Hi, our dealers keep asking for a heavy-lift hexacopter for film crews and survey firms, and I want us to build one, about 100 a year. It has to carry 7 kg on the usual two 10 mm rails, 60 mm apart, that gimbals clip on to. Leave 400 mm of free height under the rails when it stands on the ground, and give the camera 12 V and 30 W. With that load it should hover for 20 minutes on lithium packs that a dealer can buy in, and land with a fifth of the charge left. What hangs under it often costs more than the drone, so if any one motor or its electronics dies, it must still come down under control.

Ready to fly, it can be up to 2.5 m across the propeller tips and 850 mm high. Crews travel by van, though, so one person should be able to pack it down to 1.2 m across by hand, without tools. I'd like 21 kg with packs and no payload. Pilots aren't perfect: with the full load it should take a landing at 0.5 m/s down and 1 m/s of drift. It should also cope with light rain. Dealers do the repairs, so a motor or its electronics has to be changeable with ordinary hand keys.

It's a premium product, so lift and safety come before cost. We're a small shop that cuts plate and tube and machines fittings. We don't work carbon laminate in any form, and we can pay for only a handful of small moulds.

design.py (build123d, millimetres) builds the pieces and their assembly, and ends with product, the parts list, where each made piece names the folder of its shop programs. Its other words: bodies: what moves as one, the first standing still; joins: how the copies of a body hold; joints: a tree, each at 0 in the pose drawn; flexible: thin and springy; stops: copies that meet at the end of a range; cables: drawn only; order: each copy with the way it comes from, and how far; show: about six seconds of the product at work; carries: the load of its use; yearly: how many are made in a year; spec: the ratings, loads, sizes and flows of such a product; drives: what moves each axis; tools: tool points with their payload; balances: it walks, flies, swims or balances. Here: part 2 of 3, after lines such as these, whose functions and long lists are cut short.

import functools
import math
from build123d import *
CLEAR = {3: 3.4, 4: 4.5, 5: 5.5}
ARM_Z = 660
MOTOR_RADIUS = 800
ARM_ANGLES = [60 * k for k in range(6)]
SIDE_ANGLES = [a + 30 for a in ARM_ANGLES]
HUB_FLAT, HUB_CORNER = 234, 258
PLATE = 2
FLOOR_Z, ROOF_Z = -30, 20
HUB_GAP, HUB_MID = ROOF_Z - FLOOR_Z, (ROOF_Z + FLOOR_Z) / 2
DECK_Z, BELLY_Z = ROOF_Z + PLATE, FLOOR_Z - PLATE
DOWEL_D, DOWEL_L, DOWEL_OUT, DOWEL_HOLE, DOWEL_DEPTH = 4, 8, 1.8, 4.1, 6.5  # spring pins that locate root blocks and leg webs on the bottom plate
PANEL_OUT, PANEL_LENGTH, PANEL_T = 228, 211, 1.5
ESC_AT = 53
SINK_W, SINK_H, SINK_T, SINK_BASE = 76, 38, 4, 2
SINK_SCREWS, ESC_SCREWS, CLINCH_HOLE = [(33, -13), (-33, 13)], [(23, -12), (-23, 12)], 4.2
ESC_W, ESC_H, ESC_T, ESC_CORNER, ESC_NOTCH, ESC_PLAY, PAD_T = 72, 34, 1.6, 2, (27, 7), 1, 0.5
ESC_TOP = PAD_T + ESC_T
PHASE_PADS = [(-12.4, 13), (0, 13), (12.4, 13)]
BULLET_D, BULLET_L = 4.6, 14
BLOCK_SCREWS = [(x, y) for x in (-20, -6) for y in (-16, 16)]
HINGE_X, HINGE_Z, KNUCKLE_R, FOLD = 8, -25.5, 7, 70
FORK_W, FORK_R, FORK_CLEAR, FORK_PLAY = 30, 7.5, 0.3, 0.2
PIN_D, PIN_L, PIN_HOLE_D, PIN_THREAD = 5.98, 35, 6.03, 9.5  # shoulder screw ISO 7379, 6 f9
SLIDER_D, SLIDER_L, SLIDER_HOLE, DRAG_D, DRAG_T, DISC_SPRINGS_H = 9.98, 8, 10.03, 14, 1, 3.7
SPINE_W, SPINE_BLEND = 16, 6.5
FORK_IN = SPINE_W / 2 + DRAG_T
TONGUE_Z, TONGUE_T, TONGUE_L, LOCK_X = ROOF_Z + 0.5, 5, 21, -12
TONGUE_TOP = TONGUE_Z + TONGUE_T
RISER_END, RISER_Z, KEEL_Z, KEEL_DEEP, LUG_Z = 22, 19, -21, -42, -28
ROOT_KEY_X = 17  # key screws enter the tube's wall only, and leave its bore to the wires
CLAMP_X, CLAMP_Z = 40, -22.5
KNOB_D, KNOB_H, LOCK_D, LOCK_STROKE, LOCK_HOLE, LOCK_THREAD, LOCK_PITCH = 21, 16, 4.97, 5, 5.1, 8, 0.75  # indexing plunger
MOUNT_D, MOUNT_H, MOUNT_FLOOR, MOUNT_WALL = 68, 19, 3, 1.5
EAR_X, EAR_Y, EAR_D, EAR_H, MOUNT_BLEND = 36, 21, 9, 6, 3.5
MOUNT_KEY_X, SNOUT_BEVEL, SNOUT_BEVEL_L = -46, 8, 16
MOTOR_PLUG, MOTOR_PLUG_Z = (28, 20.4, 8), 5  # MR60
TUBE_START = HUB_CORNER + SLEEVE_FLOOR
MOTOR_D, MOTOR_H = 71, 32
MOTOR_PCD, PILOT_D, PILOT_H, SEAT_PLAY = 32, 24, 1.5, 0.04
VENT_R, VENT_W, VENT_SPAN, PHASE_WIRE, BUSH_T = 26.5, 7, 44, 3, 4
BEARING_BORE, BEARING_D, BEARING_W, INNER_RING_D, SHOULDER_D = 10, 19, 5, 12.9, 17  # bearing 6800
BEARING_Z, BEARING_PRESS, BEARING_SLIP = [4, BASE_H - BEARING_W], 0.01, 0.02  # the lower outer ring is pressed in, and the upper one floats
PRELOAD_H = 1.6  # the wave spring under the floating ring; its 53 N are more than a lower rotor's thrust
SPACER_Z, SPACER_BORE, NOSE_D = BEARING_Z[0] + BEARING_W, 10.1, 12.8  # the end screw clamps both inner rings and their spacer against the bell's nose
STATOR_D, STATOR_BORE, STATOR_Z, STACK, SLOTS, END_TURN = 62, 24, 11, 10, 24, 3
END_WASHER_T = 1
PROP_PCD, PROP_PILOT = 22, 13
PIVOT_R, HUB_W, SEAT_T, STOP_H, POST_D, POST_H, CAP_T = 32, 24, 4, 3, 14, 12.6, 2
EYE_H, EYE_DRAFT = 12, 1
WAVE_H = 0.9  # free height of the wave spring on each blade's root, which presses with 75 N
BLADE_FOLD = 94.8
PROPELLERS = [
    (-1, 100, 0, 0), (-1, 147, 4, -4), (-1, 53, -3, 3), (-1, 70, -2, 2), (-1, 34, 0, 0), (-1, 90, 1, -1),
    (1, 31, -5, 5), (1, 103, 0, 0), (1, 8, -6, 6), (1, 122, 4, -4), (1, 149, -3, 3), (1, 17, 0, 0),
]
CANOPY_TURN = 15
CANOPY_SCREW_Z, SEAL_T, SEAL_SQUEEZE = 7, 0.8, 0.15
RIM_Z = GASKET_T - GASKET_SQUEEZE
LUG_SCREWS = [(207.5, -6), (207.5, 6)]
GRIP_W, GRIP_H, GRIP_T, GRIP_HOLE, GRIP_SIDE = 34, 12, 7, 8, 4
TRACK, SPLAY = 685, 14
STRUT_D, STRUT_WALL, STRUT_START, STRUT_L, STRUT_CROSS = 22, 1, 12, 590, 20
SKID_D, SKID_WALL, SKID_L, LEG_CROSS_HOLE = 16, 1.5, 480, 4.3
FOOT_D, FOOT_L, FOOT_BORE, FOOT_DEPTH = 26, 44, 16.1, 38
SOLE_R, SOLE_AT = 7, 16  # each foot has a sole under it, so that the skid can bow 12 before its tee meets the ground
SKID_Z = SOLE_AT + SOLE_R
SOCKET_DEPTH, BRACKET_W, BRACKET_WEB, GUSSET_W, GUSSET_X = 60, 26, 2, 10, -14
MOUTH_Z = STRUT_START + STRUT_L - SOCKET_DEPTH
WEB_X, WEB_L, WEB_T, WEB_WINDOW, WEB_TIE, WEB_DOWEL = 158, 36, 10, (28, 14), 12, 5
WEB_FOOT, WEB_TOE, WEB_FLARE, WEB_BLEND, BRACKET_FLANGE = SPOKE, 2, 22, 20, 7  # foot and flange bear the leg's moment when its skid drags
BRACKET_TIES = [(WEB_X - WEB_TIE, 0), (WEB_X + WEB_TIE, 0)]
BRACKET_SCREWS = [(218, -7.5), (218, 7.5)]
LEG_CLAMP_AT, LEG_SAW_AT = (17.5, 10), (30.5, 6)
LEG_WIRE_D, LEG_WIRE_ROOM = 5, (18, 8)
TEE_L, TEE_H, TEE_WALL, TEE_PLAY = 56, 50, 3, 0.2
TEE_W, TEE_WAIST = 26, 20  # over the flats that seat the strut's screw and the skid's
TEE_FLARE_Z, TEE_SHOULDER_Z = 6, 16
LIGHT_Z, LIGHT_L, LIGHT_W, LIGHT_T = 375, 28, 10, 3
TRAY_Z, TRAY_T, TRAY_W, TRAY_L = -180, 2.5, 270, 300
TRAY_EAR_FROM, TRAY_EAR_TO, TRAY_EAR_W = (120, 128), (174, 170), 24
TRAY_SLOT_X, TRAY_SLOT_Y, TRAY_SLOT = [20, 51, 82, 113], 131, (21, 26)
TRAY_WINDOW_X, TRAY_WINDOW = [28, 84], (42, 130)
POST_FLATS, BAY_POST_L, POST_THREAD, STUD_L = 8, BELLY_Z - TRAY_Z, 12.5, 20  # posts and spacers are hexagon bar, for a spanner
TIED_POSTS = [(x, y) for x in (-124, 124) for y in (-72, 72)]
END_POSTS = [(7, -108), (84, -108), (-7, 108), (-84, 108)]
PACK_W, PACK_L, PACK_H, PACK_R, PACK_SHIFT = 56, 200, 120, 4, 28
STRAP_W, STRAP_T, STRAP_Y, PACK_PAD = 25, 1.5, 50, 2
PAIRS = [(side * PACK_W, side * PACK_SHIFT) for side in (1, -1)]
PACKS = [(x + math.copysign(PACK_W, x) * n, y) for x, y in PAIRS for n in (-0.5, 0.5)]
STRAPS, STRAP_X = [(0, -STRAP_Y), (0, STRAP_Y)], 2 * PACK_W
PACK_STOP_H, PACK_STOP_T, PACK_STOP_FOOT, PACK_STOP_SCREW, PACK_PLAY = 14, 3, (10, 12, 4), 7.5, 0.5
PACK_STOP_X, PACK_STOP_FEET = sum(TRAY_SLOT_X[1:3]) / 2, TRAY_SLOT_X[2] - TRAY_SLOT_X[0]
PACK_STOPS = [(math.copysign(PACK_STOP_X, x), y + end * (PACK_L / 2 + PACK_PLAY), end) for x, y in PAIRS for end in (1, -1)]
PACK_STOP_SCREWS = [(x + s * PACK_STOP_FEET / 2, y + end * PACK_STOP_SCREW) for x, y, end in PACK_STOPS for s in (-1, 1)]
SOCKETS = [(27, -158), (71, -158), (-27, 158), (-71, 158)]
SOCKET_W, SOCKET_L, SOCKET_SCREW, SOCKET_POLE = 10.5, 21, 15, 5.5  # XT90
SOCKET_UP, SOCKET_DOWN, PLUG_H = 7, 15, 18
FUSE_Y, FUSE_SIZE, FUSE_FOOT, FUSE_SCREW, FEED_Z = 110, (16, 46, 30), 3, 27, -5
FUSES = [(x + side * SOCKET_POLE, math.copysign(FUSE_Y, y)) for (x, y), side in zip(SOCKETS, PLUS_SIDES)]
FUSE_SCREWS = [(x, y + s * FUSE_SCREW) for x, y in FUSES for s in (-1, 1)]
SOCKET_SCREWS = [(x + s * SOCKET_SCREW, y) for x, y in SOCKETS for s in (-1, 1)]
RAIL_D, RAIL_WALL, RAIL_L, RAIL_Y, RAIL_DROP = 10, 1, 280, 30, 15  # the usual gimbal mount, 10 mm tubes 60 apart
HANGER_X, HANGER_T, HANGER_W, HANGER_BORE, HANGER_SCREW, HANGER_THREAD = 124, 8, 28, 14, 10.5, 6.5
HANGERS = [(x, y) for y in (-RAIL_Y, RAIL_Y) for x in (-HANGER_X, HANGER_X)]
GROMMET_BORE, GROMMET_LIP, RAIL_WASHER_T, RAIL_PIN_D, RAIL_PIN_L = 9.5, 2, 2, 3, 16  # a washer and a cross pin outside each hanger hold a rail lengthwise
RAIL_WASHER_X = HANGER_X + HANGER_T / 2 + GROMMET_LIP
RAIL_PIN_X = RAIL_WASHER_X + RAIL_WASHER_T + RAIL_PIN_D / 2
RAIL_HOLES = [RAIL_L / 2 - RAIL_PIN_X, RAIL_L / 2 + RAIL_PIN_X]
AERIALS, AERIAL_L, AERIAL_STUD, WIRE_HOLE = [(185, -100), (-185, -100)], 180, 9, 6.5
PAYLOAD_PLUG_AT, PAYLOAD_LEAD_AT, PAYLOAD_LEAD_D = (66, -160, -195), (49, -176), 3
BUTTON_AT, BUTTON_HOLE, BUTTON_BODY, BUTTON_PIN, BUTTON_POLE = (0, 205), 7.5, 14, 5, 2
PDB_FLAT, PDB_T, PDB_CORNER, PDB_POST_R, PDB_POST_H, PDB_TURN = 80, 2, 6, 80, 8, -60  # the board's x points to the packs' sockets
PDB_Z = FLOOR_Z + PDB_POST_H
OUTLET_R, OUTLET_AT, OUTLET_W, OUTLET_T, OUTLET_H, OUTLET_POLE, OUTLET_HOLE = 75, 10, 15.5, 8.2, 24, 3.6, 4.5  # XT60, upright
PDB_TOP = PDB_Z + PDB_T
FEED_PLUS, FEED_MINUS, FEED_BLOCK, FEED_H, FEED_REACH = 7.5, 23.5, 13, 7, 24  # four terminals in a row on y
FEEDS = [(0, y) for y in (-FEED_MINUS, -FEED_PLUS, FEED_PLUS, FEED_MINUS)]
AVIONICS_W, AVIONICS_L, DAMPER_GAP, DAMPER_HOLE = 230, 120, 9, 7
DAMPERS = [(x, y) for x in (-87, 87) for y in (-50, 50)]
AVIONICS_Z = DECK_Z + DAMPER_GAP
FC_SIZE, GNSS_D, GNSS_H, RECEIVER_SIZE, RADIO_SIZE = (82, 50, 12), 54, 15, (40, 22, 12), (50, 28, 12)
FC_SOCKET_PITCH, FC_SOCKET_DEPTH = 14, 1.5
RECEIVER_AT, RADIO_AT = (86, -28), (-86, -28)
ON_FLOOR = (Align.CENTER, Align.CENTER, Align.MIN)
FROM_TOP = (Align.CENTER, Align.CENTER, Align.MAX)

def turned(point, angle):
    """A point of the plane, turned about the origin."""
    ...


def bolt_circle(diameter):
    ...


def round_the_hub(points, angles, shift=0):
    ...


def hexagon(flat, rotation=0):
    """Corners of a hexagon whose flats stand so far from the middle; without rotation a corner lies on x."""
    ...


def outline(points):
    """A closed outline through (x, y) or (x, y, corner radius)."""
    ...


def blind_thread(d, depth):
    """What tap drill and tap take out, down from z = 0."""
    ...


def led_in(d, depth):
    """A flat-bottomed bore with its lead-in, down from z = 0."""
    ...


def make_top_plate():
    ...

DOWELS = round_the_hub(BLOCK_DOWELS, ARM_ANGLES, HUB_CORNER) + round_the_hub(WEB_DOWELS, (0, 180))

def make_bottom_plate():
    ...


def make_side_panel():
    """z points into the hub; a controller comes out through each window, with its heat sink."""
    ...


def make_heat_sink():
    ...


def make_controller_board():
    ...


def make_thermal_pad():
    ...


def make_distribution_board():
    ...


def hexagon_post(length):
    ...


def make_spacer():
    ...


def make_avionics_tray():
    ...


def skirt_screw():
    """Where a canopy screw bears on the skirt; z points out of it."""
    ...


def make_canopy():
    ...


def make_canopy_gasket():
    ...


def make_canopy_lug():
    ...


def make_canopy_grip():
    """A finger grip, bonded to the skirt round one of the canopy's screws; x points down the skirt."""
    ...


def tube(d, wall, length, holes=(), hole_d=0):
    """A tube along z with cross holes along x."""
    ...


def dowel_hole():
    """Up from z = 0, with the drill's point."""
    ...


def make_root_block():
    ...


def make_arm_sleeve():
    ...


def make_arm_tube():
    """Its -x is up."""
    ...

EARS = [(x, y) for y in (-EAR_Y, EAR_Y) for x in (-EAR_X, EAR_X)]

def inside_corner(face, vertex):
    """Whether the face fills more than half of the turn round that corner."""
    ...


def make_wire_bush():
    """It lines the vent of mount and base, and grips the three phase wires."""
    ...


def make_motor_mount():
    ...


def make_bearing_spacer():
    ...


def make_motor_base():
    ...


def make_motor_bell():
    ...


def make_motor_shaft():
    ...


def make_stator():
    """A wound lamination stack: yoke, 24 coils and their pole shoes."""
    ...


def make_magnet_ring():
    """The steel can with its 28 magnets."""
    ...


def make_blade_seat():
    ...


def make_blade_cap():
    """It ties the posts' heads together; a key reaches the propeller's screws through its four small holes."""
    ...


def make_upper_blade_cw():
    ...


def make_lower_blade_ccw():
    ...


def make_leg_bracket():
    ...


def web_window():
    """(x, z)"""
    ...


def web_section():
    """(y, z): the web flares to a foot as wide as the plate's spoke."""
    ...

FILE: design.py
def make_leg_web():
    """It stands between the plates over a leg bracket, and turns the leg's moment into a push in one plate and a pull in the other."""
    with BuildPart() as web:
        extrude(Plane.YZ * web_section(), amount=WEB_L / 2, both=True)
        extrude(Plane.XZ * web_window(), amount=WEB_FOOT, both=True, mode=Mode.SUBTRACT)
        with GridLocations(2 * WEB_TIE, 0, 2, 1):
            Hole(CLEAR[4] / 2)
        with Locations((0, 0, -HUB_GAP / 2)), GridLocations(2 * WEB_DOWEL, 0, 2, 1):
            add(dowel_hole(), mode=Mode.SUBTRACT)
    return web.part


def make_strut():
    """x of the tube lies along the skid; the hole through one wall takes the leg light's lead."""
    with BuildPart() as strut:
        add(tube(STRUT_D, STRUT_WALL, STRUT_L, (STRUT_CROSS, STRUT_L - STRUT_CROSS), LEG_CROSS_HOLE))
        with Locations(Plane.XZ), Locations((0, LIGHT_Z - STRUT_START)):
            Cylinder(LEG_WIRE_D / 2, STRUT_D, align=ON_FLOOR, mode=Mode.SUBTRACT)
    return strut.part


def make_skid():
    return tube(SKID_D, SKID_WALL, SKID_L, (SKID_L / 2,), LEG_CROSS_HOLE)


def tee_sleeve():
    """(x, z): round the skid."""
    with BuildSketch() as section:
        Circle(SKID_D / 2 + TEE_WALL)
        Rectangle(TEE_WAIST, TEE_H, mode=Mode.INTERSECT)
    return section.face()


def tee_side():
    """(x, z): the sleeve widens to the strut's socket."""
    half = [(TEE_WAIST / 2, 0), (TEE_WAIST / 2, TEE_FLARE_Z, 6.5), (TEE_W / 2, SKID_D / 2 + TEE_WALL), (TEE_W / 2, TEE_H)]
    with BuildSketch() as side:
        add(tee_sleeve())
        add(outline(half + [(-x, *rest) for x, *rest in half[::-1]]))
    return side.face()


def tee_socket():
    """(x, y): round the strut."""
    with BuildSketch() as plan:
        Circle(STRUT_D / 2 + TEE_WALL)
        Rectangle(TEE_W, TEE_W, mode=Mode.INTERSECT)
    return plan.face()


def make_skid_tee():
    """It carries the whole moment between skid and strut when the aircraft lands on its toes or heels."""
    with BuildPart() as tee:
        extrude(Plane.XZ * tee_side(), amount=TEE_W / 2, both=True)
        split(bisect_by=Plane.XY.offset(TEE_SHOULDER_Z), keep=Keep.BOTTOM)
        extrude(Pos(0, 0, TEE_SHOULDER_Z) * tee_socket(), amount=TEE_H - TEE_SHOULDER_Z)
        extrude(Plane.XZ * tee_sleeve(), amount=TEE_L / 2, both=True)
        with Locations((0, 0, TEE_H)):
            add(led_in(STRUT_D + TEE_PLAY, TEE_H - STRUT_START), mode=Mode.SUBTRACT)
        with Locations(Plane.XZ.offset(TEE_L / 2), Plane.ZX.offset(TEE_L / 2)):
            add(led_in(SKID_D + TEE_PLAY, TEE_L / 2), mode=Mode.SUBTRACT)
        with Locations(Plane.YZ, Pos(0, 0, STRUT_START + STRUT_CROSS) * Plane.XZ.location):
            Cylinder(CLEAR[4] / 2, TEE_L, mode=Mode.SUBTRACT)
    return tee.part


def make_foot():
    """A rubber cap, bonded to the skid's end; z runs from its mouth, and y points to the ground."""
    slant = math.degrees(math.asin((FOOT_D / 2 - SOLE_R) / SOLE_AT))
    (x, y), (sole_x, sole_y) = turned((FOOT_D / 2, 0), slant), turned((SOLE_R, 0), slant)
    with BuildPart() as foot:
        with BuildSketch():
            with BuildLine():
                ThreePointArc((-x, y), (0, -FOOT_D / 2), (x, y))
                ThreePointArc((sole_x, SOLE_AT + sole_y), (0, SOLE_AT + SOLE_R), (-sole_x, SOLE_AT + sole_y))
                for s in (-1, 1):
                    Line((s * x, y), (s * sole_x, SOLE_AT + sole_y))
            make_face()
        extrude(amount=FOOT_L)
        fillet(foot.edges().group_by(Axis.Z)[-1], 6.5)
        fillet(foot.edges().group_by(Axis.Z)[0], 4)
        Cylinder(FOOT_BORE / 2, FOOT_DEPTH, align=ON_FLOOR, mode=Mode.SUBTRACT)
    return foot.part


# ---------------------------------------------------------------- battery bay

def make_battery_tray():
    corners = [(sx, sy) for sx in (-1, 1) for sy in (-1, 1)]
    with BuildPart() as tray:
        with BuildSketch() as plan:
            Rectangle(TRAY_W, TRAY_L)
            for sx, sy in corners:
                SlotCenterPoint(*[(sx * x, sy * y) for x, y in (((TRAY_EAR_FROM[0] + TRAY_EAR_TO[0]) / 2, (TRAY_EAR_FROM[1] + TRAY_EAR_TO[1]) / 2), TRAY_EAR_TO)], TRAY_EAR_W)
            plain = plan.face()
            fillet([v for v in plan.vertices() if inside_corner(plain, v)], 20)
            with Locations([(sx * x, sy * TRAY_SLOT_Y) for sx, sy in corners for x in TRAY_SLOT_X]):
                RectangleRounded(*TRAY_SLOT, 7, mode=Mode.SUBTRACT)
            with Locations([(s * x, 0) for s in (-1, 1) for x in TRAY_WINDOW_X]):
                RectangleRounded(*TRAY_WINDOW, 10, mode=Mode.SUBTRACT)
            with Locations([(x + s * (STRAP_X + STRAP_T / 2), y) for x, y in STRAPS for s in (-1, 1)]):
                RectangleRounded(STRAP_T + 3, STRAP_W + 0.2, 1, mode=Mode.SUBTRACT)
            with Locations(TIED_POSTS + END_POSTS + [(sx * TRAY_EAR_TO[0], sy * TRAY_EAR_TO[1]) for sx, sy in corners]):
                Circle(CLEAR[4] / 2, mode=Mode.SUBTRACT)
            with Locations([(x, y + s * HANGER_SCREW) for x, y in HANGERS for s in (-1, 1)] + PACK_STOP_SCREWS):
                Circle(CLEAR[3] / 2, mode=Mode.SUBTRACT)
        extrude(amount=TRAY_T)
    return tray.part


def make_battery_pad():
    """Foam between a pair of packs and the tray."""
    with BuildPart() as pad:
        with BuildSketch():
            RectangleRounded(2 * PACK_W - 2 * PACK_R, PACK_L - 2 * PACK_R, 6)
        extrude(amount=PACK_PAD)
    return pad.part


def make_pack_stop():
    """The packs lie against its face at y = 0, and are lifted over it."""
    with BuildPart() as stop:
        wall = outline([(0, 0), (PACK_STOP_T, 0), (PACK_STOP_T, PACK_STOP_H), (1.5, PACK_STOP_H), (0, PACK_STOP_H - 1.5)])
        extrude(Plane.YZ * wall, amount=(PACK_STOP_FEET + PACK_STOP_FOOT[0]) / 2, both=True)
        with GridLocations(PACK_STOP_FEET, 0, 2, 1):
            Box(*PACK_STOP_FOOT, align=(Align.CENTER, Align.MIN, Align.MIN))
        fillet([e for e in stop.edges().filter_by(Axis.X) if (e.center().Y, e.center().Z) == (PACK_STOP_T, PACK_STOP_FOOT[2])], 1.5)
        with Locations((0, PACK_STOP_SCREW)), GridLocations(PACK_STOP_FEET, 0, 2, 1):
            Hole(CLEAR[3] / 2)
    return stop.part


def make_bay_post():
    return hexagon_post(BAY_POST_L)


def hanger_plan():
    """The origin is the rail's axis, and y points up to the tray."""
    with BuildSketch() as plan:
        Circle(HANGER_W / 2)
        Rectangle(HANGER_W, RAIL_DROP, align=(Align.CENTER, Align.MIN))
        Circle(HANGER_BORE / 2, mode=Mode.SUBTRACT)
    return plan.face()


def make_rail_hanger():
    with BuildPart() as hanger:
        extrude(hanger_plan(), amount=HANGER_T / 2, both=True)
        with Locations([Pos(s * HANGER_SCREW, RAIL_DROP, 0) * Rot(-90, 0, 0) for s in (-1, 1)]):
            add(blind_thread(3, HANGER_THREAD), mode=Mode.SUBTRACT)
    return hanger.part


def make_payload_rail():
    return tube(RAIL_D, RAIL_WALL, RAIL_L, RAIL_HOLES, RAIL_PIN_D)


# ---------------------------------------------------------------- bought parts

def socket_screw(d, length, head, key, depth):
    with BuildPart() as screw:
        tip = 0.12 * d
        revolve(Plane.XZ * outline([(0, -length), (d / 2 - tip, -length), (d / 2, tip - length), (d / 2, 0), *head, (0, head[-1][1])]))
        extrude(Pos(0, 0, head[-1][1]) * outline(hexagon(key / 2)), amount=-depth, mode=Mode.SUBTRACT)
    return screw.part


def cap_screw(d, length):
    """ISO 4762"""
    r, key = {3: (2.75, 2.5), 4: (3.5, 3)}[d]
    return socket_screw(d, length, [(r, 0), (r, 0.9 * d), (0.9 * r, d)], key, 0.55 * d)


def button_screw(d, length):
    """ISO 7380"""
    r, high, key = 0.95 * d, 0.55 * d, {3: 2, 4: 2.5, 5: 3}[d]
    return socket_screw(d, length, [(r, 0), (r, 0.15 * high), (0.75 * r, 0.72 * high, 0.5 * d), (0.42 * r, high)], key, 0.6 * high)


def make_post_stud():
    """ISO 4026"""
    with BuildPart() as stud:
        Cylinder(4 / 2, STUD_L, align=FROM_TOP)
        chamfer(stud.edges().group_by(Axis.Z)[0], 0.48)
        extrude(outline(hexagon(1)), amount=-2.5, mode=Mode.SUBTRACT)
    return stud.part


def spring_pin(d, length):
    """ISO 8752, as it sits in its hole"""
    with BuildPart() as pin:
        Cylinder(d / 2, length, align=ON_FLOOR)
        chamfer(pin.edges().filter_by(GeomType.CIRCLE), 0.1 * d)
        Hole(0.3 * d)
    return pin.part


def nut(d, flats, high, collar=0):
    """ISO 4035, or ISO 10511 with the collar of its nylon insert"""
    with BuildPart() as part:
        extrude(outline(hexagon(flats / 2)), amount=high)
        if collar:
            Cylinder(0.47 * flats, high + collar, align=ON_FLOOR)
        Hole(d / 2)
    return part.part


def make_clinch_nut():
    with BuildPart() as part:
        revolve(Plane.XZ * outline([(1.5, -0.9), (CLINCH_HOLE / 2, -0.9), (CLINCH_HOLE / 2, 0), (3.15, 0), (3.15, 1.5), (1.5, 1.5)]))
    return part.part


def ring(bore, outside, high):
    return tube(outside, (outside - bore) / 2, high)


def make_bearing_outer():
    with BuildPart() as outer:
        add(ring(INNER_RING_D + 0.2, BEARING_D, BEARING_W))
        chamfer(outer.edges().filter_by(GeomType.CIRCLE).group_by(SortBy.RADIUS)[-1], 0.3)
        with Locations((0, 0, 0), (0, 0, BEARING_W - 0.3)):
            Cylinder(8.1, 0.3, align=ON_FLOOR, mode=Mode.SUBTRACT)
    return outer.part


def make_hinge_pin():
    """ISO 7379: a ground shoulder with an M5 end"""
    r, end = PIN_D / 2, -PIN_L - PIN_THREAD
    with BuildPart() as pin:
        revolve(Plane.XZ * outline([(0, end), (2, end), (2.5, end + 0.5), (2.5, -PIN_L), (r - 0.2, -PIN_L), (r, 0.2 - PIN_L), (r, 0), (5, 0), (5, 4), (4.5, 4.5), (0, 4.5)]))
        extrude(Pos(0, 0, 4.5) * outline(hexagon(1.5)), amount=-2.5, mode=Mode.SUBTRACT)
    return pin.part


def make_hinge_spring():
    """Two conical washers DIN 6796, rim to rim; free, they stand 4 high."""
    half = [(6.2, DISC_SPRINGS_H / 2), (3.2, 1.5), (3.2, 0), (4.5, 0), (7, DISC_SPRINGS_H / 2 - 1.5)]
    with BuildPart() as spring:
        revolve(Plane.XZ * outline(half + [(r, DISC_SPRINGS_H - z) for r, z in half[:0:-1]]))
    return spring.part


def make_hinge_nut():
    """DIN 6926"""
    with BuildPart() as part:
        add(nut(5, 8, 4.7, 2.4))
        add(ring(5, 11.8, 1))
    return part.part


def make_lock_body():
    """The fixed part of an indexing plunger; the spring is inside it."""
    with BuildPart() as body:
        extrude(outline(hexagon(5)), amount=5)
        Cylinder(LOCK_THREAD / 2, TONGUE_T, align=FROM_TOP)
        Cylinder(4.5, KNOB_H - 3, align=ON_FLOOR)
        Hole(LOCK_HOLE / 2)
    return body.part


def make_lock_pin():
    """The plunger's pin with its knob, which can't be taken out."""
    r, tip = LOCK_D / 2, -TONGUE_T - LOCK_STROKE
    with BuildPart() as pin:
        revolve(Plane.XZ * outline([(0, tip), (r - 0.5, tip), (r, tip + 0.5), (r, KNOB_H - 3), (4.7, KNOB_H - 3), (4.7, 5.5), (7.5, 5.5), (7.5, KNOB_H - 5, 1),
                                    (KNOB_D / 2, KNOB_H - 4, 0.5), (KNOB_D / 2, KNOB_H, 0.5), (0, KNOB_H)]))
        with Locations((0, 0, KNOB_H)), PolarLocations(KNOB_D / 2 + 0.4, 20):
            Cylinder(0.9, 5, align=FROM_TOP, mode=Mode.SUBTRACT)
    return pin.part


def case(size, radius=3):
    with BuildPart() as part:
        with BuildSketch():
            RectangleRounded(size[0], size[1], radius)
        extrude(amount=size[2])
        chamfer(part.edges().group_by(Axis.Z)[-1], 1)
    return part.part


def make_flight_controller():
    """A cased autopilot with a row of sockets along each side."""
    with BuildPart() as unit:
        add(case(FC_SIZE, 5))
        with Locations((0, 0, FC_SIZE[2] / 2)), GridLocations(FC_SOCKET_PITCH, FC_SIZE[1], 5, 2):
            Box(11, 2 * FC_SOCKET_DEPTH, 5, mode=Mode.SUBTRACT)
    return unit.part


def make_gnss_unit():
    with BuildPart() as unit:
        Cylinder(GNSS_D / 2, GNSS_H, align=ON_FLOOR)
        fillet(unit.edges().group_by(Axis.Z)[-1], 6)
    return unit.part


def make_damper():
    """A silicone ball whose two necks are pulled into the plates."""
    neck, lip, low, high = DAMPER_HOLE / 2, 5, -PLATE, DAMPER_GAP + PLATE
    with BuildPart() as damper:
        revolve(Plane.XZ * outline([(2, low - 1.5), (neck, low - 1.5), (lip, low), (neck, low), (neck, 0), (7, 0, 2), (7, DAMPER_GAP, 2), (neck, DAMPER_GAP),
                                    (neck, high), (lip, high), (neck, high + 1.5), (2, high + 1.5)]))
    return damper.part


def make_grommet(inside, hole, wall):
    half, end = wall / 2, wall / 2 + GROMMET_LIP
    with BuildPart() as grommet:
        bore, groove, lip = inside / 2, hole / 2, 0.61 * hole
        revolve(Plane.XZ * outline([(bore, -end), (lip, -end, 1.5), (lip, -half), (groove, -half), (groove, half), (lip, half), (lip, end, 1.5), (bore, end)]))
    return grommet.part


def make_board_post():
    with BuildPart() as post:
        extrude(outline(hexagon(2.75)), amount=PDB_POST_H)
        Hole(3 / 2)
    return post.part


def make_outlet():
    """An upright XT60 board socket with its keyed plug in it; plus lies toward y."""
    x, y = OUTLET_T / 2, OUTLET_W / 2
    with BuildPart() as outlet:
        extrude(outline([(x, y), (-x, y), (-x, 2.5 - y), (2.5 - x, -y), (x - 2.5, -y), (x, 2.5 - y)]), amount=OUTLET_H)
        with Locations([(s * x, 0, OUTLET_H - z) for s in (-1, 1) for z in (2, 4, 6)]):
            Box(1.2, 9, 1, mode=Mode.SUBTRACT)
    return outlet.part


def make_feed_terminal():
    """A brass terminal with an M5 stud, and under its nut the ring lugs of two leads, back to back. Its 25 pins are left off"""
    with BuildPart() as terminal:
        Box(FEED_BLOCK, FEED_BLOCK, FEED_H - 1, align=ON_FLOOR)
        Cylinder(5 / 2, FEED_H + 7, align=ON_FLOOR)
        with Locations((0, 0, FEED_H)):
            Box(2 * FEED_REACH - 16, 10, 2)
            with GridLocations(2 * FEED_REACH - 12, 0, 2, 1):
                Cylinder(4, 12, rotation=(0, 90, 0))
        extrude(Pos(0, 0, FEED_H + 1) * outline(hexagon(4)), amount=4)
    return terminal.part


def make_motor_plug():
    """A keyed three-pole MR60 plug in its socket; the wires run along x."""
    length, width, high = MOTOR_PLUG
    with BuildPart() as plug:
        with BuildSketch(Plane.YZ):
            SlotOverall(width, high)
            Rectangle(width / 2, high, align=(Align.MIN, Align.CENTER))
        extrude(amount=length / 2, both=True)
    return plug.part


def make_phase_connector():
    r = BULLET_D / 2
    with BuildPart() as bullet:
        revolve(Plane.XZ * outline([(0, 0), (r, 0), (r, 8), (r - 0.5, 8), (r - 0.5, 9), (r, 9), (r, BULLET_L, 0.5), (0, BULLET_L)]))
    return bullet.part


def make_battery_socket():
    """An XT90 panel socket; its flange lies under the plate."""
    with BuildPart() as socket:
        with BuildSketch(Plane.XY.offset(-SOCKET_DOWN)):
            RectangleRounded(SOCKET_W, SOCKET_L, 1.5)
        extrude(amount=SOCKET_DOWN + SOCKET_UP)
        with BuildSketch():
            SlotCenterToCenter(2 * SOCKET_SCREW, SOCKET_W + 2, rotation=90)
            with GridLocations(0, 2 * SOCKET_SCREW, 1, 2):
                Circle(3 / 2, mode=Mode.SUBTRACT)
        extrude(amount=-5)
        with Locations((0, 0, -SOCKET_DOWN)), GridLocations(0, 2 * SOCKET_POLE, 1, 2):
            Cylinder(3.5, 9, align=ON_FLOOR, mode=Mode.SUBTRACT)
    return socket.part


def make_battery_plug():
    with BuildPart() as plug:
        with BuildSketch():
            RectangleRounded(SOCKET_W, SOCKET_L, 1.5)
        extrude(amount=-PLUG_H)
        with GridLocations(0, 2 * SOCKET_POLE, 1, 2):
            Cylinder(3.5, 8, align=ON_FLOOR)
    return plug.part


def make_pack_fuse():
    """A MIDI fuse, studs 30 apart, under the cover of its holder, in line with a pack's plus lead."""
    with BuildPart() as holder:
        add(case(FUSE_SIZE))
        with BuildSketch():
            SlotCenterToCenter(2 * FUSE_SCREW, 10, rotation=90)
            with GridLocations(0, 2 * FUSE_SCREW, 1, 2):
                Circle(CLEAR[3] / 2, mode=Mode.SUBTRACT)
        extrude(amount=FUSE_FOOT)
    return holder.part


def make_battery_pack():
    with BuildPart() as pack:
        Box(PACK_W, PACK_L, PACK_H, align=ON_FLOOR)
        fillet(pack.edges(), PACK_R)
    return pack.part


def make_battery_strap():
    """A hook-and-loop strap, drawn tight round all four packs and through the tray."""
    def loop(out):
        x, low, high = STRAP_X + out, -TRAY_T - out, PACK_PAD + PACK_H + out
        return Plane.XZ * outline([(-x, low, 1 + out), (x, low, 1 + out), (x, high, PACK_R + out), (-x, high, PACK_R + out)])
    with BuildPart() as strap:
        extrude(loop(STRAP_T), amount=STRAP_W / 2, both=True)
        extrude(loop(0), amount=STRAP_W, both=True, mode=Mode.SUBTRACT)
    return strap.part


def make_aerial():
    with BuildPart() as aerial:
        revolve(Plane.XZ * outline([(0, AERIAL_STUD), (3, AERIAL_STUD), (3, 0), (5, 0), (5, -16), (2, -26), (1.5, -AERIAL_L, 1), (0, -AERIAL_L)]))
    return aerial.part


def make_arming_button():
    with BuildPart() as button:
        revolve(Plane.XZ * outline([(0, -BUTTON_BODY), (4.75, -BUTTON_BODY), (4.75, -PLATE), (3.5, -PLATE), (3.5, 3), (2, 3), (2, 8), (0, 8)]))
        with Locations((0, 0, -BUTTON_BODY)), GridLocations(2 * BUTTON_POLE, 0, 2, 1):
            Box(2, 0.6, BUTTON_PIN, align=FROM_TOP)
    return button.part


def make_leg_light():
    with BuildPart() as light:
        with BuildSketch(Plane.YZ):
            SlotOverall(LIGHT_L, LIGHT_W, rotation=90)
        extrude(amount=STRUT_D / 2 + LIGHT_T)
        fillet(light.edges().group_by(Axis.X)[-1], 2)
        Cylinder(STRUT_D / 2 + 0.02, 2 * LIGHT_L, mode=Mode.SUBTRACT)
    return light.part


def make_payload_plug():
    with BuildPart() as plug:
        revolve(Plane.XZ * outline([(0, 0), (2.5, 0), (4, -10), (4, -26, 1), (0, -26)]))
    return plug.part


# ---------------------------------------------------------------- places

FLIP, Z_TO_X, Z_TO_Y = Rot(180, 0, 0), Rot(0, 90, 0), Rot(-90, 0, 0)
HUB = Pos(0, 0, ARM_Z)
ARMS = [HUB * Rot(0, 0, a) for a in ARM_ANGLES]
ROOTS = [arm * Pos(HUB_CORNER, 0, 0) for arm in ARMS]
HINGES = [root * Pos(HINGE_X, 0, HINGE_Z) * Z_TO_Y for root in ROOTS]
LOCKS = [root * Pos(LOCK_X, 0, TONGUE_TOP) for root in ROOTS]
PIN_HEAD_Y = FORK_IN + SLIDER_L + DISC_SPRINGS_H
PODS = [arm * Pos(MOTOR_RADIUS, 0, 0) for arm in ARMS]
HALVES = PODS + [pod * FLIP for pod in PODS]
MOTORS = [half * Pos(0, 0, MOUNT_H) for half in HALVES]
ROTORS = [motor * Rot(0, 0, (1 if i < 6 else -1) * (PROPELLERS[i][1] - ARM_ANGLES[i % 6])) for i, motor in enumerate(MOTORS)]
SEATS = [rotor * Pos(0, 0, MOTOR_H) for rotor in ROTORS]
CAPS = [seat * Pos(0, 0, SEAT_T + POST_H) for seat in SEATS]
PIVOTS = [seat * Rot(0, 0, 180 * j) * Pos(PIVOT_R, 0, SEAT_T + EYE_H / 2) for seat in SEATS for j in (0, 1)]
SWINGS = [swing * (1 if i < 6 else -1) for i, row in enumerate(PROPELLERS) for swing in row[2:]]
BLADES = [pivot * Rot(0, 0, swing) for pivot, swing in zip(PIVOTS, SWINGS)]
BLADE_KINDS = [f"{'Upper' if i < 6 else 'Lower'} blade {'CCW' if row[0] > 0 else 'CW'}" for i, row in enumerate(PROPELLERS) for j in (0, 1)]
SIDES = [HUB * Rot(0, 0, a) for a in SIDE_ANGLES]
PANELS = [side * Plane((PANEL_OUT, 0, HUB_MID), x_dir=(0, -1, 0), z_dir=(-1, 0, 0)).location for side in SIDES]
ESCS = [PANELS[k] * Pos(ESC_AT, 0, 0) for k in range(6)] + [PANELS[k - 1] * Pos(-ESC_AT, 0, 0) for k in range(6)]
ESC_SIDES = [(SIDES[k], -1) for k in range(6)] + [(SIDES[k - 1], 1) for k in range(6)]
PDB = HUB * Rot(0, 0, PDB_TURN)
OUTLETS = [side * Pos(OUTLET_R, way * OUTLET_AT, PDB_TOP) * Rot(0, 0, 90 - 90 * way) for side, way in ESC_SIDES]
LUGS = [HUB * Rot(0, 0, a + CANOPY_TURN) * Pos(0, 0, DECK_Z) for a in ARM_ANGLES]
SKIRTS = [lug * Pos(0, 0, RIM_Z) * skirt_screw() for lug in LUGS]
LEGS = [Rot(0, 0, a) * Pos(TRACK / 2, 0, SKID_Z) * Rot(0, -SPLAY, 0) for a in (0, 180)]
BRACKETS = [leg * Pos(0, 0, MOUTH_Z) for leg in LEGS]
FEET = [leg * Rot(0, SPLAY, 0) * Rot(0, 0, a) * Z_TO_Y * Pos(0, 0, SKID_L / 2 - FOOT_DEPTH) for a in (0, 180) for leg in LEGS]
STRUT_BOLTS = [(leg * Pos(0, 0, z) * Z_TO_Y, half) for leg in LEGS for z, half in ((STRUT_START + STRUT_L - STRUT_CROSS, BRACKET_W / 2), (STRUT_START + STRUT_CROSS, TEE_W / 2))]
SKID_BOLTS = [(leg * Z_TO_X, TEE_WAIST / 2) for leg in LEGS]
TRAY_UNDER = TRAY_Z - TRAY_T
RAIL_Z = TRAY_UNDER - RAIL_DROP
HANGER_PLACES = [HUB * Plane((x, y, RAIL_Z), x_dir=(0, 1, 0), z_dir=(1, 0, 0)).location for x, y in HANGERS]
RAIL_ENDS = [HUB * Pos(0, y, RAIL_Z) * Rot(0, math.copysign(90, x), 0) for x, y in HANGERS]
SHELF_Z = AVIONICS_Z + PLATE
GNSS_Z = SHELF_Z + FC_SIZE[2]  # on the hub's axis, where the fields of all the heavy leads cancel at its compass


def in_hub(points, z, turn=Rot(0, 0, 0)):
    return [HUB * Pos(x, y, z) * turn for x, y in points]


def blades_of(kind):
    return [place for place, its in zip(BLADES, BLADE_KINDS) if its == kind]


if __name__ == "__main__":
    side_panel, heat_sink, thermal_pad, controller_board, outlet = make_side_panel(), make_heat_sink(), make_thermal_pad(), make_controller_board(), make_outlet()
    root_block, arm_sleeve, arm_tube, motor_mount = make_root_block(), make_arm_sleeve(), make_arm_tube(), make_motor_mount()
    hinge_pin, hinge_spring, hinge_nut, lock_body, lock_pin = make_hinge_pin(), make_hinge_spring(), make_hinge_nut(), make_lock_body(), make_lock_pin()
    hinge_bush, hinge_washer = ring(PIN_HOLE_D, SLIDER_D, SLIDER_L), ring(6.1, DRAG_D, DRAG_T)
    spacer, post_stud, board_post, dowel = make_spacer(), make_post_stud(), make_board_post(), spring_pin(DOWEL_D, DOWEL_L)
    motor_base, motor_bell, motor_shaft, stator, magnet_ring = make_motor_base(), make_motor_bell(), make_motor_shaft(), make_stator(), make_magnet_ring()
    bearing_outer, bearing_inner, bearing_spacer = make_bearing_outer(), ring(BEARING_BORE, INNER_RING_D, BEARING_W), make_bearing_spacer()
    bearing_spring, end_washer, friction_washer = ring(16.4, 18.8, PRELOAD_H), ring(4.3, 12, END_WASHER_T), ring(14.4, 22, WAVE_H)
    blade_seat, blade_cap = make_blade_seat(), make_blade_cap()
    upper_cw, lower_ccw = make_upper_blade_cw(), make_lower_blade_ccw()
    canopy_lug, sealing_washer, damper, aerial = make_canopy_lug(), ring(3, 7, SEAL_T), make_damper(), make_aerial()
    leg_bracket, leg_web, strut, skid, skid_tee, foot = make_leg_bracket(), make_leg_web(), make_strut(), make_skid(), make_skid_tee(), make_foot()
    bay_post, rail_hanger, grommet, payload_rail = make_bay_post(), make_rail_hanger(), make_grommet(GROMMET_BORE, HANGER_BORE, HANGER_T), make_payload_rail()
    rail_washer, rail_pin, pack_stop = ring(10.5, 20, RAIL_WASHER_T), spring_pin(RAIL_PIN_D, RAIL_PIN_L), make_pack_stop()
    pack, strap, battery_socket, battery_plug = make_battery_pack(), make_battery_strap(), make_battery_socket(), make_battery_plug()
    m3x5, m3x6, m3x8, m3x10, m3x12 = (button_screw(3, length) for length in (5, 6, 8, 10, 12))
    m4x8, m4x10, m5x10 = button_screw(4, 8), button_screw(4, 10), button_screw(5, 10)
    cap3x8, cap3x12, motor_plug, feed_terminal = cap_screw(3, 8), cap_screw(3, 12), make_motor_plug(), make_feed_terminal()
    cap4x16, cap4x25, cap4x30, cap4x35, cap4x60 = (cap_screw(4, length) for length in (16, 25, 30, 35, 60))
    bullet, wire_bush, battery_pad, clinch_nut, fuse = make_phase_connector(), make_wire_bush(), make_battery_pad(), make_clinch_nut(), make_pack_fuse()

    nut3, nut4, nut6 = nut(3, 5.5, 2.4, 1.6), nut(4, 7, 3.2, 1.8), nut(6, 10, 3.2)

    assembly = Compound(children=[
        HUB * Pos(0, 0, BELLY_Z) * make_bottom_plate(),  # Bottom plate-1
        HUB * Pos(0, 0, ROOF_Z) * make_top_plate(),  # Top plate-1
        *[root * root_block for root in ROOTS],  # Root block
        *[root * Pos(x, y, z) * turn * m4x10 for z, turn in ((BELLY_Z, FLIP), (DECK_Z, Rot(0, 0, 0))) for root in ROOTS for x, y in BLOCK_SCREWS],  # Block screw
        *[place * dowel for place in in_hub(DOWELS, FLOOR_Z - DOWEL_OUT)],  # Locating pin
        *[place * spacer for place in in_hub(TIED_POSTS, FLOOR_Z, Rot(0, 0, 30))],  # Spacer
        *[place * post_stud for place in in_hub(TIED_POSTS, BELLY_Z + (PLATE + STUD_L) / 2)],  # Post stud
        *[place * m4x10 for place in in_hub(TIED_POSTS, DECK_Z)],  # Spacer screw
        *[HUB * Pos(s * WEB_X, 0, HUB_MID) * leg_web for s in (1, -1)],  # Leg web
        *[place * cap4x60 for place in in_hub(round_the_hub(BRACKET_TIES, (0, 180)), DECK_Z)],  # Tie screw
        *[panel * side_panel for panel in PANELS],  # Side panel
        *[esc * heat_sink for esc in ESCS],  # Heat sink
        *[esc * thermal_pad for esc in ESCS],  # Thermal pad
        *[esc * Pos(0, 0, PAD_T) * controller_board for esc in ESCS],  # Controller board
        *[esc * Pos(x, y, ESC_TOP) * bullet for esc in ESCS for x, y in PHASE_PADS],  # Phase connector
        *[esc * Pos(x, y, ESC_TOP) * m3x6 for esc in ESCS for x, y in ESC_SCREWS],  # Controller screw
        *[esc * Pos(x, y, PANEL_T) * clinch_nut for esc in ESCS for x, y in SINK_SCREWS],  # Panel nut
        *[esc * Pos(x, y, -SINK_T) * FLIP * m3x8 for esc in ESCS for x, y in SINK_SCREWS],  # Sink screw
        PDB * Pos(0, 0, PDB_Z) * make_distribution_board(),  # Distribution board-1
        *[PDB * Pos(x, y, PDB_TOP) * feed_terminal for x, y in FEEDS],  # Feed terminal
        *[place * outlet for place in OUTLETS],  # Outlet
        *[arm * Pos(PDB_POST_R, 0, FLOOR_Z) * board_post for arm in ARMS],  # Board post
        *[arm * Pos(PDB_POST_R, 0, z) * turn * m3x5 for z, turn in ((BELLY_Z, FLIP), (PDB_TOP, Rot(0, 0, 0))) for arm in ARMS],  # Board screw
        *[place * battery_socket for place in in_hub(SOCKETS, BELLY_Z, Rot(0, 0, 90))],  # Battery socket
        *[place * m3x6 for place in in_hub(SOCKET_SCREWS, FLOOR_Z)],  # Socket screw
        *[place * battery_plug for place in in_hub(SOCKETS, BELLY_Z - SOCKET_DOWN, Rot(0, 0, 90))],  # Battery plug
        *[place * fuse for place in in_hub(FUSES, FLOOR_Z)],  # Pack fuse
        *[place * m3x10 for place in in_hub(FUSE_SCREWS, FLOOR_Z + FUSE_FOOT)],  # Fuse screw
        *[place * nut3 for place in in_hub(FUSE_SCREWS, BELLY_Z, FLIP)],  # Fuse nut
        HUB * Pos(*AERIALS[0], BELLY_Z) * aerial,  # Control aerial-1
        HUB * Pos(*AERIALS[1], BELLY_Z) * aerial,  # Telemetry aerial-1
        *[place * nut6 for place in in_hub(AERIALS, FLOOR_Z)],  # Aerial nut
        HUB * Pos(*BUTTON_AT, BELLY_Z) * FLIP * make_arming_button(),  # Arming button-1
        HUB * Pos(*BUTTON_AT, BELLY_Z) * FLIP * nut(7, 10, 1.8),  # Button nut-1
        HUB * Pos(*PAYLOAD_LEAD_AT, BELLY_Z + PLATE / 2) * make_grommet(PAYLOAD_LEAD_D, WIRE_HOLE, PLATE),  # Lead grommet-1
        HUB * Pos(*PAYLOAD_PLUG_AT) * make_payload_plug(),  # Payload plug-1
        *[place * damper for place in in_hub(DAMPERS, DECK_Z)],  # Damper
        HUB * Pos(0, 0, AVIONICS_Z) * make_avionics_tray(),  # Avionics tray-1
        HUB * Pos(0, 0, SHELF_Z) * make_flight_controller(),  # Flight controller-1
        HUB * Pos(0, 0, GNSS_Z) * make_gnss_unit(),  # GNSS unit-1
        HUB * Pos(*RECEIVER_AT, SHELF_Z) * case(RECEIVER_SIZE),  # Radio receiver-1
        HUB * Pos(*RADIO_AT, SHELF_Z) * case(RADIO_SIZE),  # Telemetry radio-1
        *[lug * canopy_lug for lug in LUGS],  # Canopy lug
        *[lug * Pos(x, y, -PLATE) * FLIP * m3x8 for lug in LUGS for x, y in LUG_SCREWS],  # Lug screw
        LUGS[0] * make_canopy_gasket(),  # Canopy gasket-1
        LUGS[0] * Pos(0, 0, RIM_Z) * make_canopy(),  # Canopy-1
        *[skirt * Pos(0, 0, -SEAL_SQUEEZE) * sealing_washer for skirt in SKIRTS],  # Sealing washer
        *[skirt * Pos(0, 0, SEAL_T - SEAL_SQUEEZE) * m3x8 for skirt in SKIRTS],  # Canopy screw
        SKIRTS[GRIP_SIDE] * make_canopy_grip(),  # Canopy grip-1

        *[root * arm_sleeve for root in ROOTS],  # Arm sleeve
        *[hinge * Pos(0, 0, PIN_HEAD_Y) * hinge_pin for hinge in HINGES],  # Hinge pin
        *[hinge * Pos(0, 0, FORK_IN + SLIDER_L) * hinge_spring for hinge in HINGES],  # Hinge spring
        *[hinge * Pos(0, 0, FORK_IN) * hinge_bush for hinge in HINGES],  # Hinge bush
        *[hinge * Pos(0, 0, y) * hinge_washer for hinge in HINGES for y in (SPINE_W / 2, -FORK_IN)],  # Hinge washer
        *[hinge * Pos(0, 0, -FORK_W / 2) * FLIP * hinge_nut for hinge in HINGES],  # Hinge nut
        *[lock * lock_body for lock in LOCKS],  # Lock body
        *[lock * lock_pin for lock in LOCKS],  # Lock pin
        *[root * Pos(CLAMP_X, SPINE_W / 2, CLAMP_Z) * Z_TO_Y * cap4x16 for root in ROOTS],  # Sleeve clamp screw
        *[root * Pos(ROOT_KEY_X, 0, RISER_Z) * cap3x8 for root in ROOTS],  # Sleeve key screw
        *[arm * Pos(TUBE_START, 0, 0) * Z_TO_X * arm_tube for arm in ARMS],  # Arm tube
        *[half * motor_mount for half in HALVES],  # Motor mount
        *[half * Pos(x, y, EAR_H) * cap3x12 for half in HALVES for x, y in EARS[:2]],  # Mount screw
        *[half * Pos(MOUNT_KEY_X, 0, MOUNT_H) * cap3x8 for half in HALVES],  # Mount key screw
        *[half * Pos(0, 0, MOTOR_PLUG_Z) * motor_plug for half in HALVES],  # Motor plug

        *[motor * motor_base for motor in MOTORS],  # Motor base
        *[motor * Pos(x, y, -MOUNT_FLOOR) * FLIP * m4x10 for motor in MOTORS for x, y in bolt_circle(MOTOR_PCD)],  # Motor screw
        *[motor * Pos(0, 0, -BUSH_T / 2) * wire_bush for motor in MOTORS],  # Wire bush
        *[motor * stator for motor in MOTORS],  # Stator
        *[motor * Pos(0, 0, z) * bearing_outer for motor in MOTORS for z in BEARING_Z],  # Bearing outer ring
        *[motor * Pos(0, 0, BEARING_Z[1] - PRELOAD_H) * bearing_spring for motor in MOTORS],  # Bearing spring
        *[rotor * Pos(0, 0, z) * bearing_inner for rotor in ROTORS for z in BEARING_Z],  # Bearing inner ring
        *[rotor * motor_bell for rotor in ROTORS],  # Motor bell
        *[rotor * magnet_ring for rotor in ROTORS],  # Magnet ring
        *[rotor * motor_shaft for rotor in ROTORS],  # Motor shaft
        *[rotor * Pos(0, 0, SPACER_Z) * bearing_spacer for rotor in ROTORS],  # Bearing spacer
        *[rotor * Pos(0, 0, BEARING_Z[0] - END_WASHER_T) * end_washer for rotor in ROTORS],  # End washer
        *[rotor * Pos(0, 0, BEARING_Z[0] - END_WASHER_T) * FLIP * m4x8 for rotor in ROTORS],  # End screw

        *[seat * blade_seat for seat in SEATS],  # Blade seat
        *[place * upper_cw for place in blades_of("Upper blade CW")],  # Upper blade CW
        *[place * lower_ccw for place in blades_of("Lower blade CCW")],  # Lower blade CCW
        *[pivot * Pos(0, 0, POST_H - EYE_H / 2 - WAVE_H) * friction_washer for pivot in PIVOTS],  # Friction washer
        *[cap * blade_cap for cap in CAPS],  # Blade cap
        *[cap * Pos(s * PIVOT_R, 0, CAP_T) * m5x10 for cap in CAPS for s in (1, -1)],  # Pivot screw
        *[seat * Pos(x, y, SEAT_T + STOP_H) * cap3x12 for seat in SEATS for x, y in bolt_circle(PROP_PCD)],  # Propeller screw

        *[place * leg_bracket for place in BRACKETS],  # Leg bracket
        *[place * m4x10 for place in in_hub(round_the_hub(BRACKET_SCREWS, (0, 180)), FLOOR_Z)],  # Bracket screw
        *[place * Pos(LEG_CLAMP_AT[0], BRACKET_W / 2, LEG_CLAMP_AT[1]) * Z_TO_Y * cap4x25 for place in BRACKETS],  # Leg clamp screw
        *[leg * Pos(0, 0, STRUT_START) * Rot(0, 0, 90) * strut for leg in LEGS],  # Strut
        *[leg * skid_tee for leg in LEGS],  # Skid tee
        *[leg * Pos(0, -SKID_L / 2, 0) * Z_TO_Y * skid for leg in LEGS],  # Skid
        *[place * Pos(0, 0, half) * cap4x35 for place, half in STRUT_BOLTS],  # Strut screw
        *[place * Pos(0, 0, half) * cap4x30 for place, half in SKID_BOLTS],  # Skid screw
        *[place * FLIP * Pos(0, 0, half) * nut4 for place, half in STRUT_BOLTS + SKID_BOLTS],  # Leg nut
        *[place * foot for place in FEET[:2]],  # Black foot
        *[place * foot for place in FEET[2:]],  # Red foot
        LEGS[0] * Pos(0, 0, LIGHT_Z) * make_leg_light(),  # Leg light-1

        *[place * bay_post for place in in_hub(TIED_POSTS + END_POSTS, TRAY_Z, Rot(0, 0, 30))],  # Bay post
        *[place * m4x10 for place in in_hub(END_POSTS, FLOOR_Z)],  # Post screw
        HUB * Pos(0, 0, TRAY_UNDER) * make_battery_tray(),  # Battery tray-1
        *[place * m4x10 for place in in_hub(TIED_POSTS + END_POSTS, TRAY_UNDER, FLIP)],  # Tray screw
        *[place * rail_hanger for place in HANGER_PLACES],  # Rail hanger
        *[place * Pos(0, s * HANGER_SCREW, 0) * m3x8 for place in in_hub(HANGERS, TRAY_Z) for s in (-1, 1)],  # Hanger screw
        *[place * grommet for place in HANGER_PLACES],  # Rail grommet
        *[HUB * Pos(-RAIL_L / 2, y, RAIL_Z) * Z_TO_X * Rot(0, 0, 90) * payload_rail for y in (-RAIL_Y, RAIL_Y)],  # Payload rail
        *[end * Pos(0, 0, RAIL_WASHER_X) * rail_washer for end in RAIL_ENDS],  # Rail washer
        *[end * Pos(0, -RAIL_PIN_L / 2, RAIL_PIN_X) * Z_TO_Y * rail_pin for end in RAIL_ENDS],  # Rail pin
        *[HUB * Pos(x, y, TRAY_Z) * Rot(0, 0, 90 - 90 * end) * pack_stop for x, y, end in PACK_STOPS],  # Pack stop
        *[place * m3x12 for place in in_hub(PACK_STOP_SCREWS, TRAY_Z + PACK_STOP_FOOT[2])],  # Stop screw
        *[place * nut3 for place in in_hub(PACK_STOP_SCREWS, TRAY_UNDER, FLIP)],  # Stop nut
        *[place * battery_pad for place in in_hub(PAIRS, TRAY_Z)],  # Battery pad
        *[place * pack for place in in_hub(PACKS, TRAY_Z + PACK_PAD)],  # Battery pack
        *[place * strap for place in in_hub(STRAPS, TRAY_Z)],  # Battery strap
    ])


# ---------------------------------------------------------------- the product

def named(piece, i, per=1):
    """The copies of a piece that belong to the i-th arm, motor or other group."""
    return [f"{piece}-{i * per + n + 1}" for n in range(per)]


def one(piece, i):
    return f"{piece}-{i + 1}"


def point(place, *at):
    return [round(v, 3) for v in (place * Pos(*at)).position]


def way(place, *along):
    return [round(v, 5) for v in (place * Pos(*along)).position - place.position]


def put(copies, place, along, travel):
    return {"put": [copies] if isinstance(copies, str) else copies, "from": way(place, *along), "travel": travel}


UP, DOWN, OUT, LEFT, RIGHT = (0, 0, 1), (0, 0, -1), (1, 0, 0), (0, 1, 0), (0, -1, 0)
BLADE_NAMES = [f"{kind}-{BLADE_KINDS[:n + 1].count(kind)}" for n, kind in enumerate(BLADE_KINDS)]
ROTOR_NAMES = [f"{'upper' if i < 6 else 'lower'} rotor {i % 6 + 1}" for i in range(12)]
ARM_NAMES = [f"arm {k + 1}" for k in range(6)]
FOOT_NAMES = ["Black foot-1", "Black foot-2", "Red foot-1", "Red foot-2"]
BLADE_JOINTS = [f"{rotor} blade {letter}" for rotor in ROTOR_NAMES for letter in "AB"]


def stowed(i):
    """Before its arm folds, a propeller's hub is turned across the arm, and both its blades are folded in along the tube."""
    turn = (ARM_ANGLES[i % 6] - PROPELLERS[i][1]) % 180 - 90
    inward = 1 if (PROPELLERS[i][1] + turn - ARM_ANGLES[i % 6]) % 360 == 90 else -1
    swings = {BLADE_JOINTS[2 * i + j]: 90 * inward * (1, -1)[j] * (1 if i < 6 else -1) - SWINGS[2 * i + j] for j in (0, 1)}
    return {ROTOR_NAMES[i]: turn, **swings}


bodies, joints, stops, drives = {"frame": []}, [], [], []
for k, (arm, root) in enumerate(zip(ARM_NAMES, ROOTS)):
    bodies[arm] = [one(p, k) for p in ("Arm sleeve", "Sleeve clamp screw", "Sleeve key screw", "Arm tube", "Lock body")]
    bodies[f"lock {k + 1}"] = [one("Lock pin", k)]
    joints.append({"name": f"fold {k + 1}", "type": "hinge", "on": "frame", "moves": arm, "at": point(root, HINGE_X, 0, HINGE_Z), "axis": way(root, *LEFT), "range": [0, FOLD],
                   "after": {f"lock {k + 1}": LOCK_STROKE, **stowed(k), **stowed(k + 6)}, "holds_by": [one("Hinge washer", 2 * k), one("Arm sleeve", k)]})
    joints.append({"name": f"lock {k + 1}", "type": "slide", "on": arm, "moves": f"lock {k + 1}", "at": point(LOCKS[k], 0, 0, 0), "axis": UP, "range": [0, LOCK_STROKE]})
    stops += [{"joint": f"fold {k + 1}", "at": end, "between": [one("Arm sleeve", k), one("Root block", k)]} for end in (0, FOLD)]
for i, rotor in enumerate(ROTOR_NAMES):
    bodies[ARM_NAMES[i % 6]] += [one(p, i) for p in ("Motor mount", "Mount key screw", "Motor plug", "Motor base", "Stator", "Wire bush", "Bearing spring")]
    bodies[ARM_NAMES[i % 6]] += [*named("Mount screw", i, 2), *named("Motor screw", i, 4), *named("Bearing outer ring", i, 2)]
    bodies[rotor] = [one(p, i) for p in ("Motor bell", "Magnet ring", "Motor shaft", "Bearing spacer", "End washer", "End screw", "Blade seat", "Blade cap")]
    bodies[rotor] += [*named("Bearing inner ring", i, 2), *named("Friction washer", i, 2), *named("Pivot screw", i, 2), *named("Propeller screw", i, 4)]
    joints.append({"name": rotor, "type": "hinge", "on": ARM_NAMES[i % 6], "moves": rotor, "at": point(MOTORS[i], 0, 0, STATOR_Z), "axis": UP})
    # 125 rpm/V is 0.076 N m/A: 16 A rated, 30 A peak. At 32.4 kg, hover takes 3100 rpm and 1.0 N m; 4400 rpm and 2.0 N m lift twice that
    drives.append({"joint": rotor, "by": [one("Stator", i), one("Magnet ring", i)], "rated": 1.2, "peak": 2.3, "speed": 4400 * 6, "brake": False})
    for j in (0, 1):
        n, name = 2 * i + j, BLADE_JOINTS[2 * i + j]
        ends = [-BLADE_FOLD - SWINGS[n], BLADE_FOLD - SWINGS[n]]
        bodies[name] = [BLADE_NAMES[n]]
        joints.append({"name": name, "type": "hinge", "on": rotor, "moves": name, "at": point(PIVOTS[n], 0, 0, 0), "axis": way(PIVOTS[n], *UP), "range": ends,
                       "holds_by": [one("Friction washer", n), BLADE_NAMES[n]]})
        stops += [{"joint": name, "at": end, "between": [BLADE_NAMES[n], one("Blade seat", i)]} for end in ends]

joins = [
    *[[one("Locating pin", n), piece, "press"] for n, piece in enumerate(one(p, k) for p, count in (("Root block", 6), ("Leg web", 2)) for k in range(count) for pin in (0, 1))],
    *[[one("Side panel", k), "Bottom plate-1", "glue"] for k in range(6)],  # a bead of elastic adhesive, so that they stand for the top plate and don't rattle
    *[[one("Arm sleeve", k), one("Arm tube", k), "clamp"] for k in range(6)],
    *[[one("Motor mount", i), one("Arm tube", i % 6), "clamp"] for i in range(12)],
    *[[one(a, i), one(b, i), how] for i in range(12) for a, b, how in (("Stator", "Motor base", "glue"), ("Magnet ring", "Motor bell", "glue"), ("Motor shaft", "Motor bell", "press"))],
    *[[one("Wire bush", i), one("Motor mount", i), "glue"] for i in range(12)],
    *[[one("Battery pad", n), "Battery tray-1", "glue"] for n in range(2)],
    *[[one("Bearing outer ring", 2 * i), one("Motor base", i), "press"] for i in range(12)],
    *[[one("Panel nut", n), one("Side panel", (n // 2 - n // 12) % 6), "press"] for n in range(24)],
    *[[one("Phase connector", n), one("Controller board", n // 3), "solder"] for n in range(36)],
    *[[piece, "Distribution board-1", "solder"] for piece in named("Outlet", 0, 12) + named("Feed terminal", 0, 4)],
    *[[one("Battery plug", n), one("Battery socket", n), "press"] for n in range(4)],  # held by its sprung contacts, and pulled by hand
    *[[one("Damper", n), plate, "snap"] for n in range(4) for plate in ("Top plate-1", "Avionics tray-1")],
    *[[unit, "Avionics tray-1", "glue"] for unit in ("Flight controller-1", "Radio receiver-1", "Telemetry radio-1")],  # on foam tape
    ["GNSS unit-1", "Flight controller-1", "glue"],
    ["Canopy gasket-1", "Top plate-1", "glue"],
    ["Canopy grip-1", "Canopy-1", "glue"],
    ["Leg light-1", "Strut-1", "glue"],
    *[[one("Leg bracket", n), one("Strut", n), "clamp"] for n in range(2)],
    *[[foot, one("Skid", n % 2), "glue"] for n, foot in enumerate(FOOT_NAMES)],
    *[[one(piece, n), one("Payload rail", n // 2), "press"] for n in range(4) for piece in ("Rail grommet", "Rail pin")],
    *[[one("Battery strap", n), pack, "tie"] for n in range(2) for pack in ("Battery pack-2", "Battery pack-4")],  # over the outer packs, which shut in the inner ones; closed by its hooks and loops
]


def panel_steps(k):
    nuts = named("Panel nut", k, 2) + named("Panel nut", 6 + (k + 1) % 6, 2)
    return [{"group": f"panel {k + 1}", "steps": [{"put": [one("Side panel", k)]}, put(nuts, PANELS[k], UP, 10)]}, put(f"@panel {k + 1}", HUB, UP, 60)]


def controller_steps(i):
    at = ESCS[i]
    steps = [{"put": [one("Heat sink", i)]}, put(one("Thermal pad", i), at, UP, 10), put(one("Controller board", i), at, UP, 10),
             put(named("Phase connector", i, 3), at, UP, 10), put(named("Controller screw", i, 2), at, UP, 12)]
    return [{"group": f"controller {i + 1}", "steps": steps}, put(f"@controller {i + 1}", at, DOWN, 25), put(named("Sink screw", i, 2), at, DOWN, 12)]


def motor_groups(i):
    at, rings = MOTORS[i], list(zip(named("Bearing outer ring", i, 2), named("Bearing inner ring", i, 2)))
    bell = [{"put": [one("Motor bell", i)]}, put(one("Motor shaft", i), at, UP, 35), put(one("Magnet ring", i), at, DOWN, 30)]
    motor = [{"put": [one("Motor base", i)]}, put(list(rings[0]), at, DOWN, 15), put(one("Bearing spacer", i), at, UP, 15), put(one("Bearing spring", i), at, UP, 10),
             put(list(rings[1]), at, UP, 10), put(one("Stator", i), at, UP, 20),
             put(f"@bell {i + 1}", at, UP, 35), put(one("End washer", i), at, DOWN, 10), put(one("End screw", i), at, DOWN, 15),
             put(one("Motor mount", i), at, DOWN, 10), put(named("Motor screw", i, 4), at, DOWN, 30), put(one("Wire bush", i), at, DOWN, 25), put(one("Motor plug", i), at, DOWN, 15)]
    return [{"group": f"bell {i + 1}", "steps": bell}, {"group": f"motor {i + 1}", "steps": motor}]


def arm_steps(k):
    at = ARMS[k]
    arm = [{"put": [one("Arm sleeve", k)]}, put(one("Arm tube", k), at, OUT, 50), put(one("Sleeve key screw", k), at, UP, 15), put(one("Sleeve clamp screw", k), at, LEFT, 25),
           put(f"@motor {k + 1}", at, UP, 20), put(f"@motor {k + 7}", at, DOWN, 20), put(one("Mount key screw", k), at, UP, 15), put(one("Mount key screw", k + 6), at, DOWN, 15),
           put(named("Mount screw", k, 2), at, UP, 20), put(named("Mount screw", k + 6, 2), at, DOWN, 20)]
    pin = [{"put": [one("Hinge pin", k)]}, put(one("Hinge spring", k), at, RIGHT, 50), put(one("Hinge bush", k), at, RIGHT, 50)]
    return [*motor_groups(k), *motor_groups(k + 6), {"group": ARM_NAMES[k], "steps": arm}, put(f"@{ARM_NAMES[k]}", at, OUT, 40), put(named("Hinge washer", k, 2), at, DOWN, 20),
            {"group": f"pin {k + 1}", "steps": pin}, put(f"@pin {k + 1}", at, LEFT, 45), put(one("Hinge nut", k), at, RIGHT, 15), put([one("Lock body", k), one("Lock pin", k)], at, UP, 15)]


def propeller_steps(i):
    at = SEATS[i]
    return [put(one("Blade seat", i), at, UP, 10), put(named("Propeller screw", i, 4), at, UP, 20), put(BLADE_NAMES[2 * i:2 * i + 2], at, UP, 25),
            put(named("Friction washer", i, 2), at, UP, 10), put(one("Blade cap", i), at, UP, 10), put(named("Pivot screw", i, 2), at, UP, 15)]


def doweled(piece, k, first_pin):
    """A root block or leg web takes its two pins before it is set on the bottom plate."""
    name = f"pinned {piece.lower()} {k + 1}"
    return [{"group": name, "steps": [{"put": [one(piece, k)]}, put(named("Locating pin", first_pin // 2 + k, 2), HUB, DOWN, 10)]}, put(f"@{name}", HUB, UP, 20)]


def leg_steps(n):
    at, feet = LEGS[n], FOOT_NAMES[n::2]
    steps = [{"put": [one("Skid tee", n)]}, put(one("Skid", n), at, LEFT, 280), put(one("Skid screw", n), at, OUT, 35), put(one("Leg nut", 4 + n), at, (-1, 0, 0), 12),
             put(one("Strut", n), at, UP, 45), put(one("Strut screw", 2 * n + 1), at, LEFT, 40), put(one("Leg nut", 2 * n + 1), at, RIGHT, 12),
             put(feet[0], at, LEFT, 45), put(feet[1], at, RIGHT, 45)]
    return [{"group": f"leg {n + 1}", "steps": steps}, put(f"@leg {n + 1}", at, DOWN, 70), put(one("Strut screw", 2 * n), at, LEFT, 40),
            put(one("Leg nut", 2 * n), at, RIGHT, 12), put(one("Leg clamp screw", n), at, LEFT, 30)]


order = [
    {"put": ["Bottom plate-1"]},
    *[step for k in range(6) for step in doweled("Root block", k, 0)], put(named("Block screw", 0, 24), HUB, DOWN, 15),
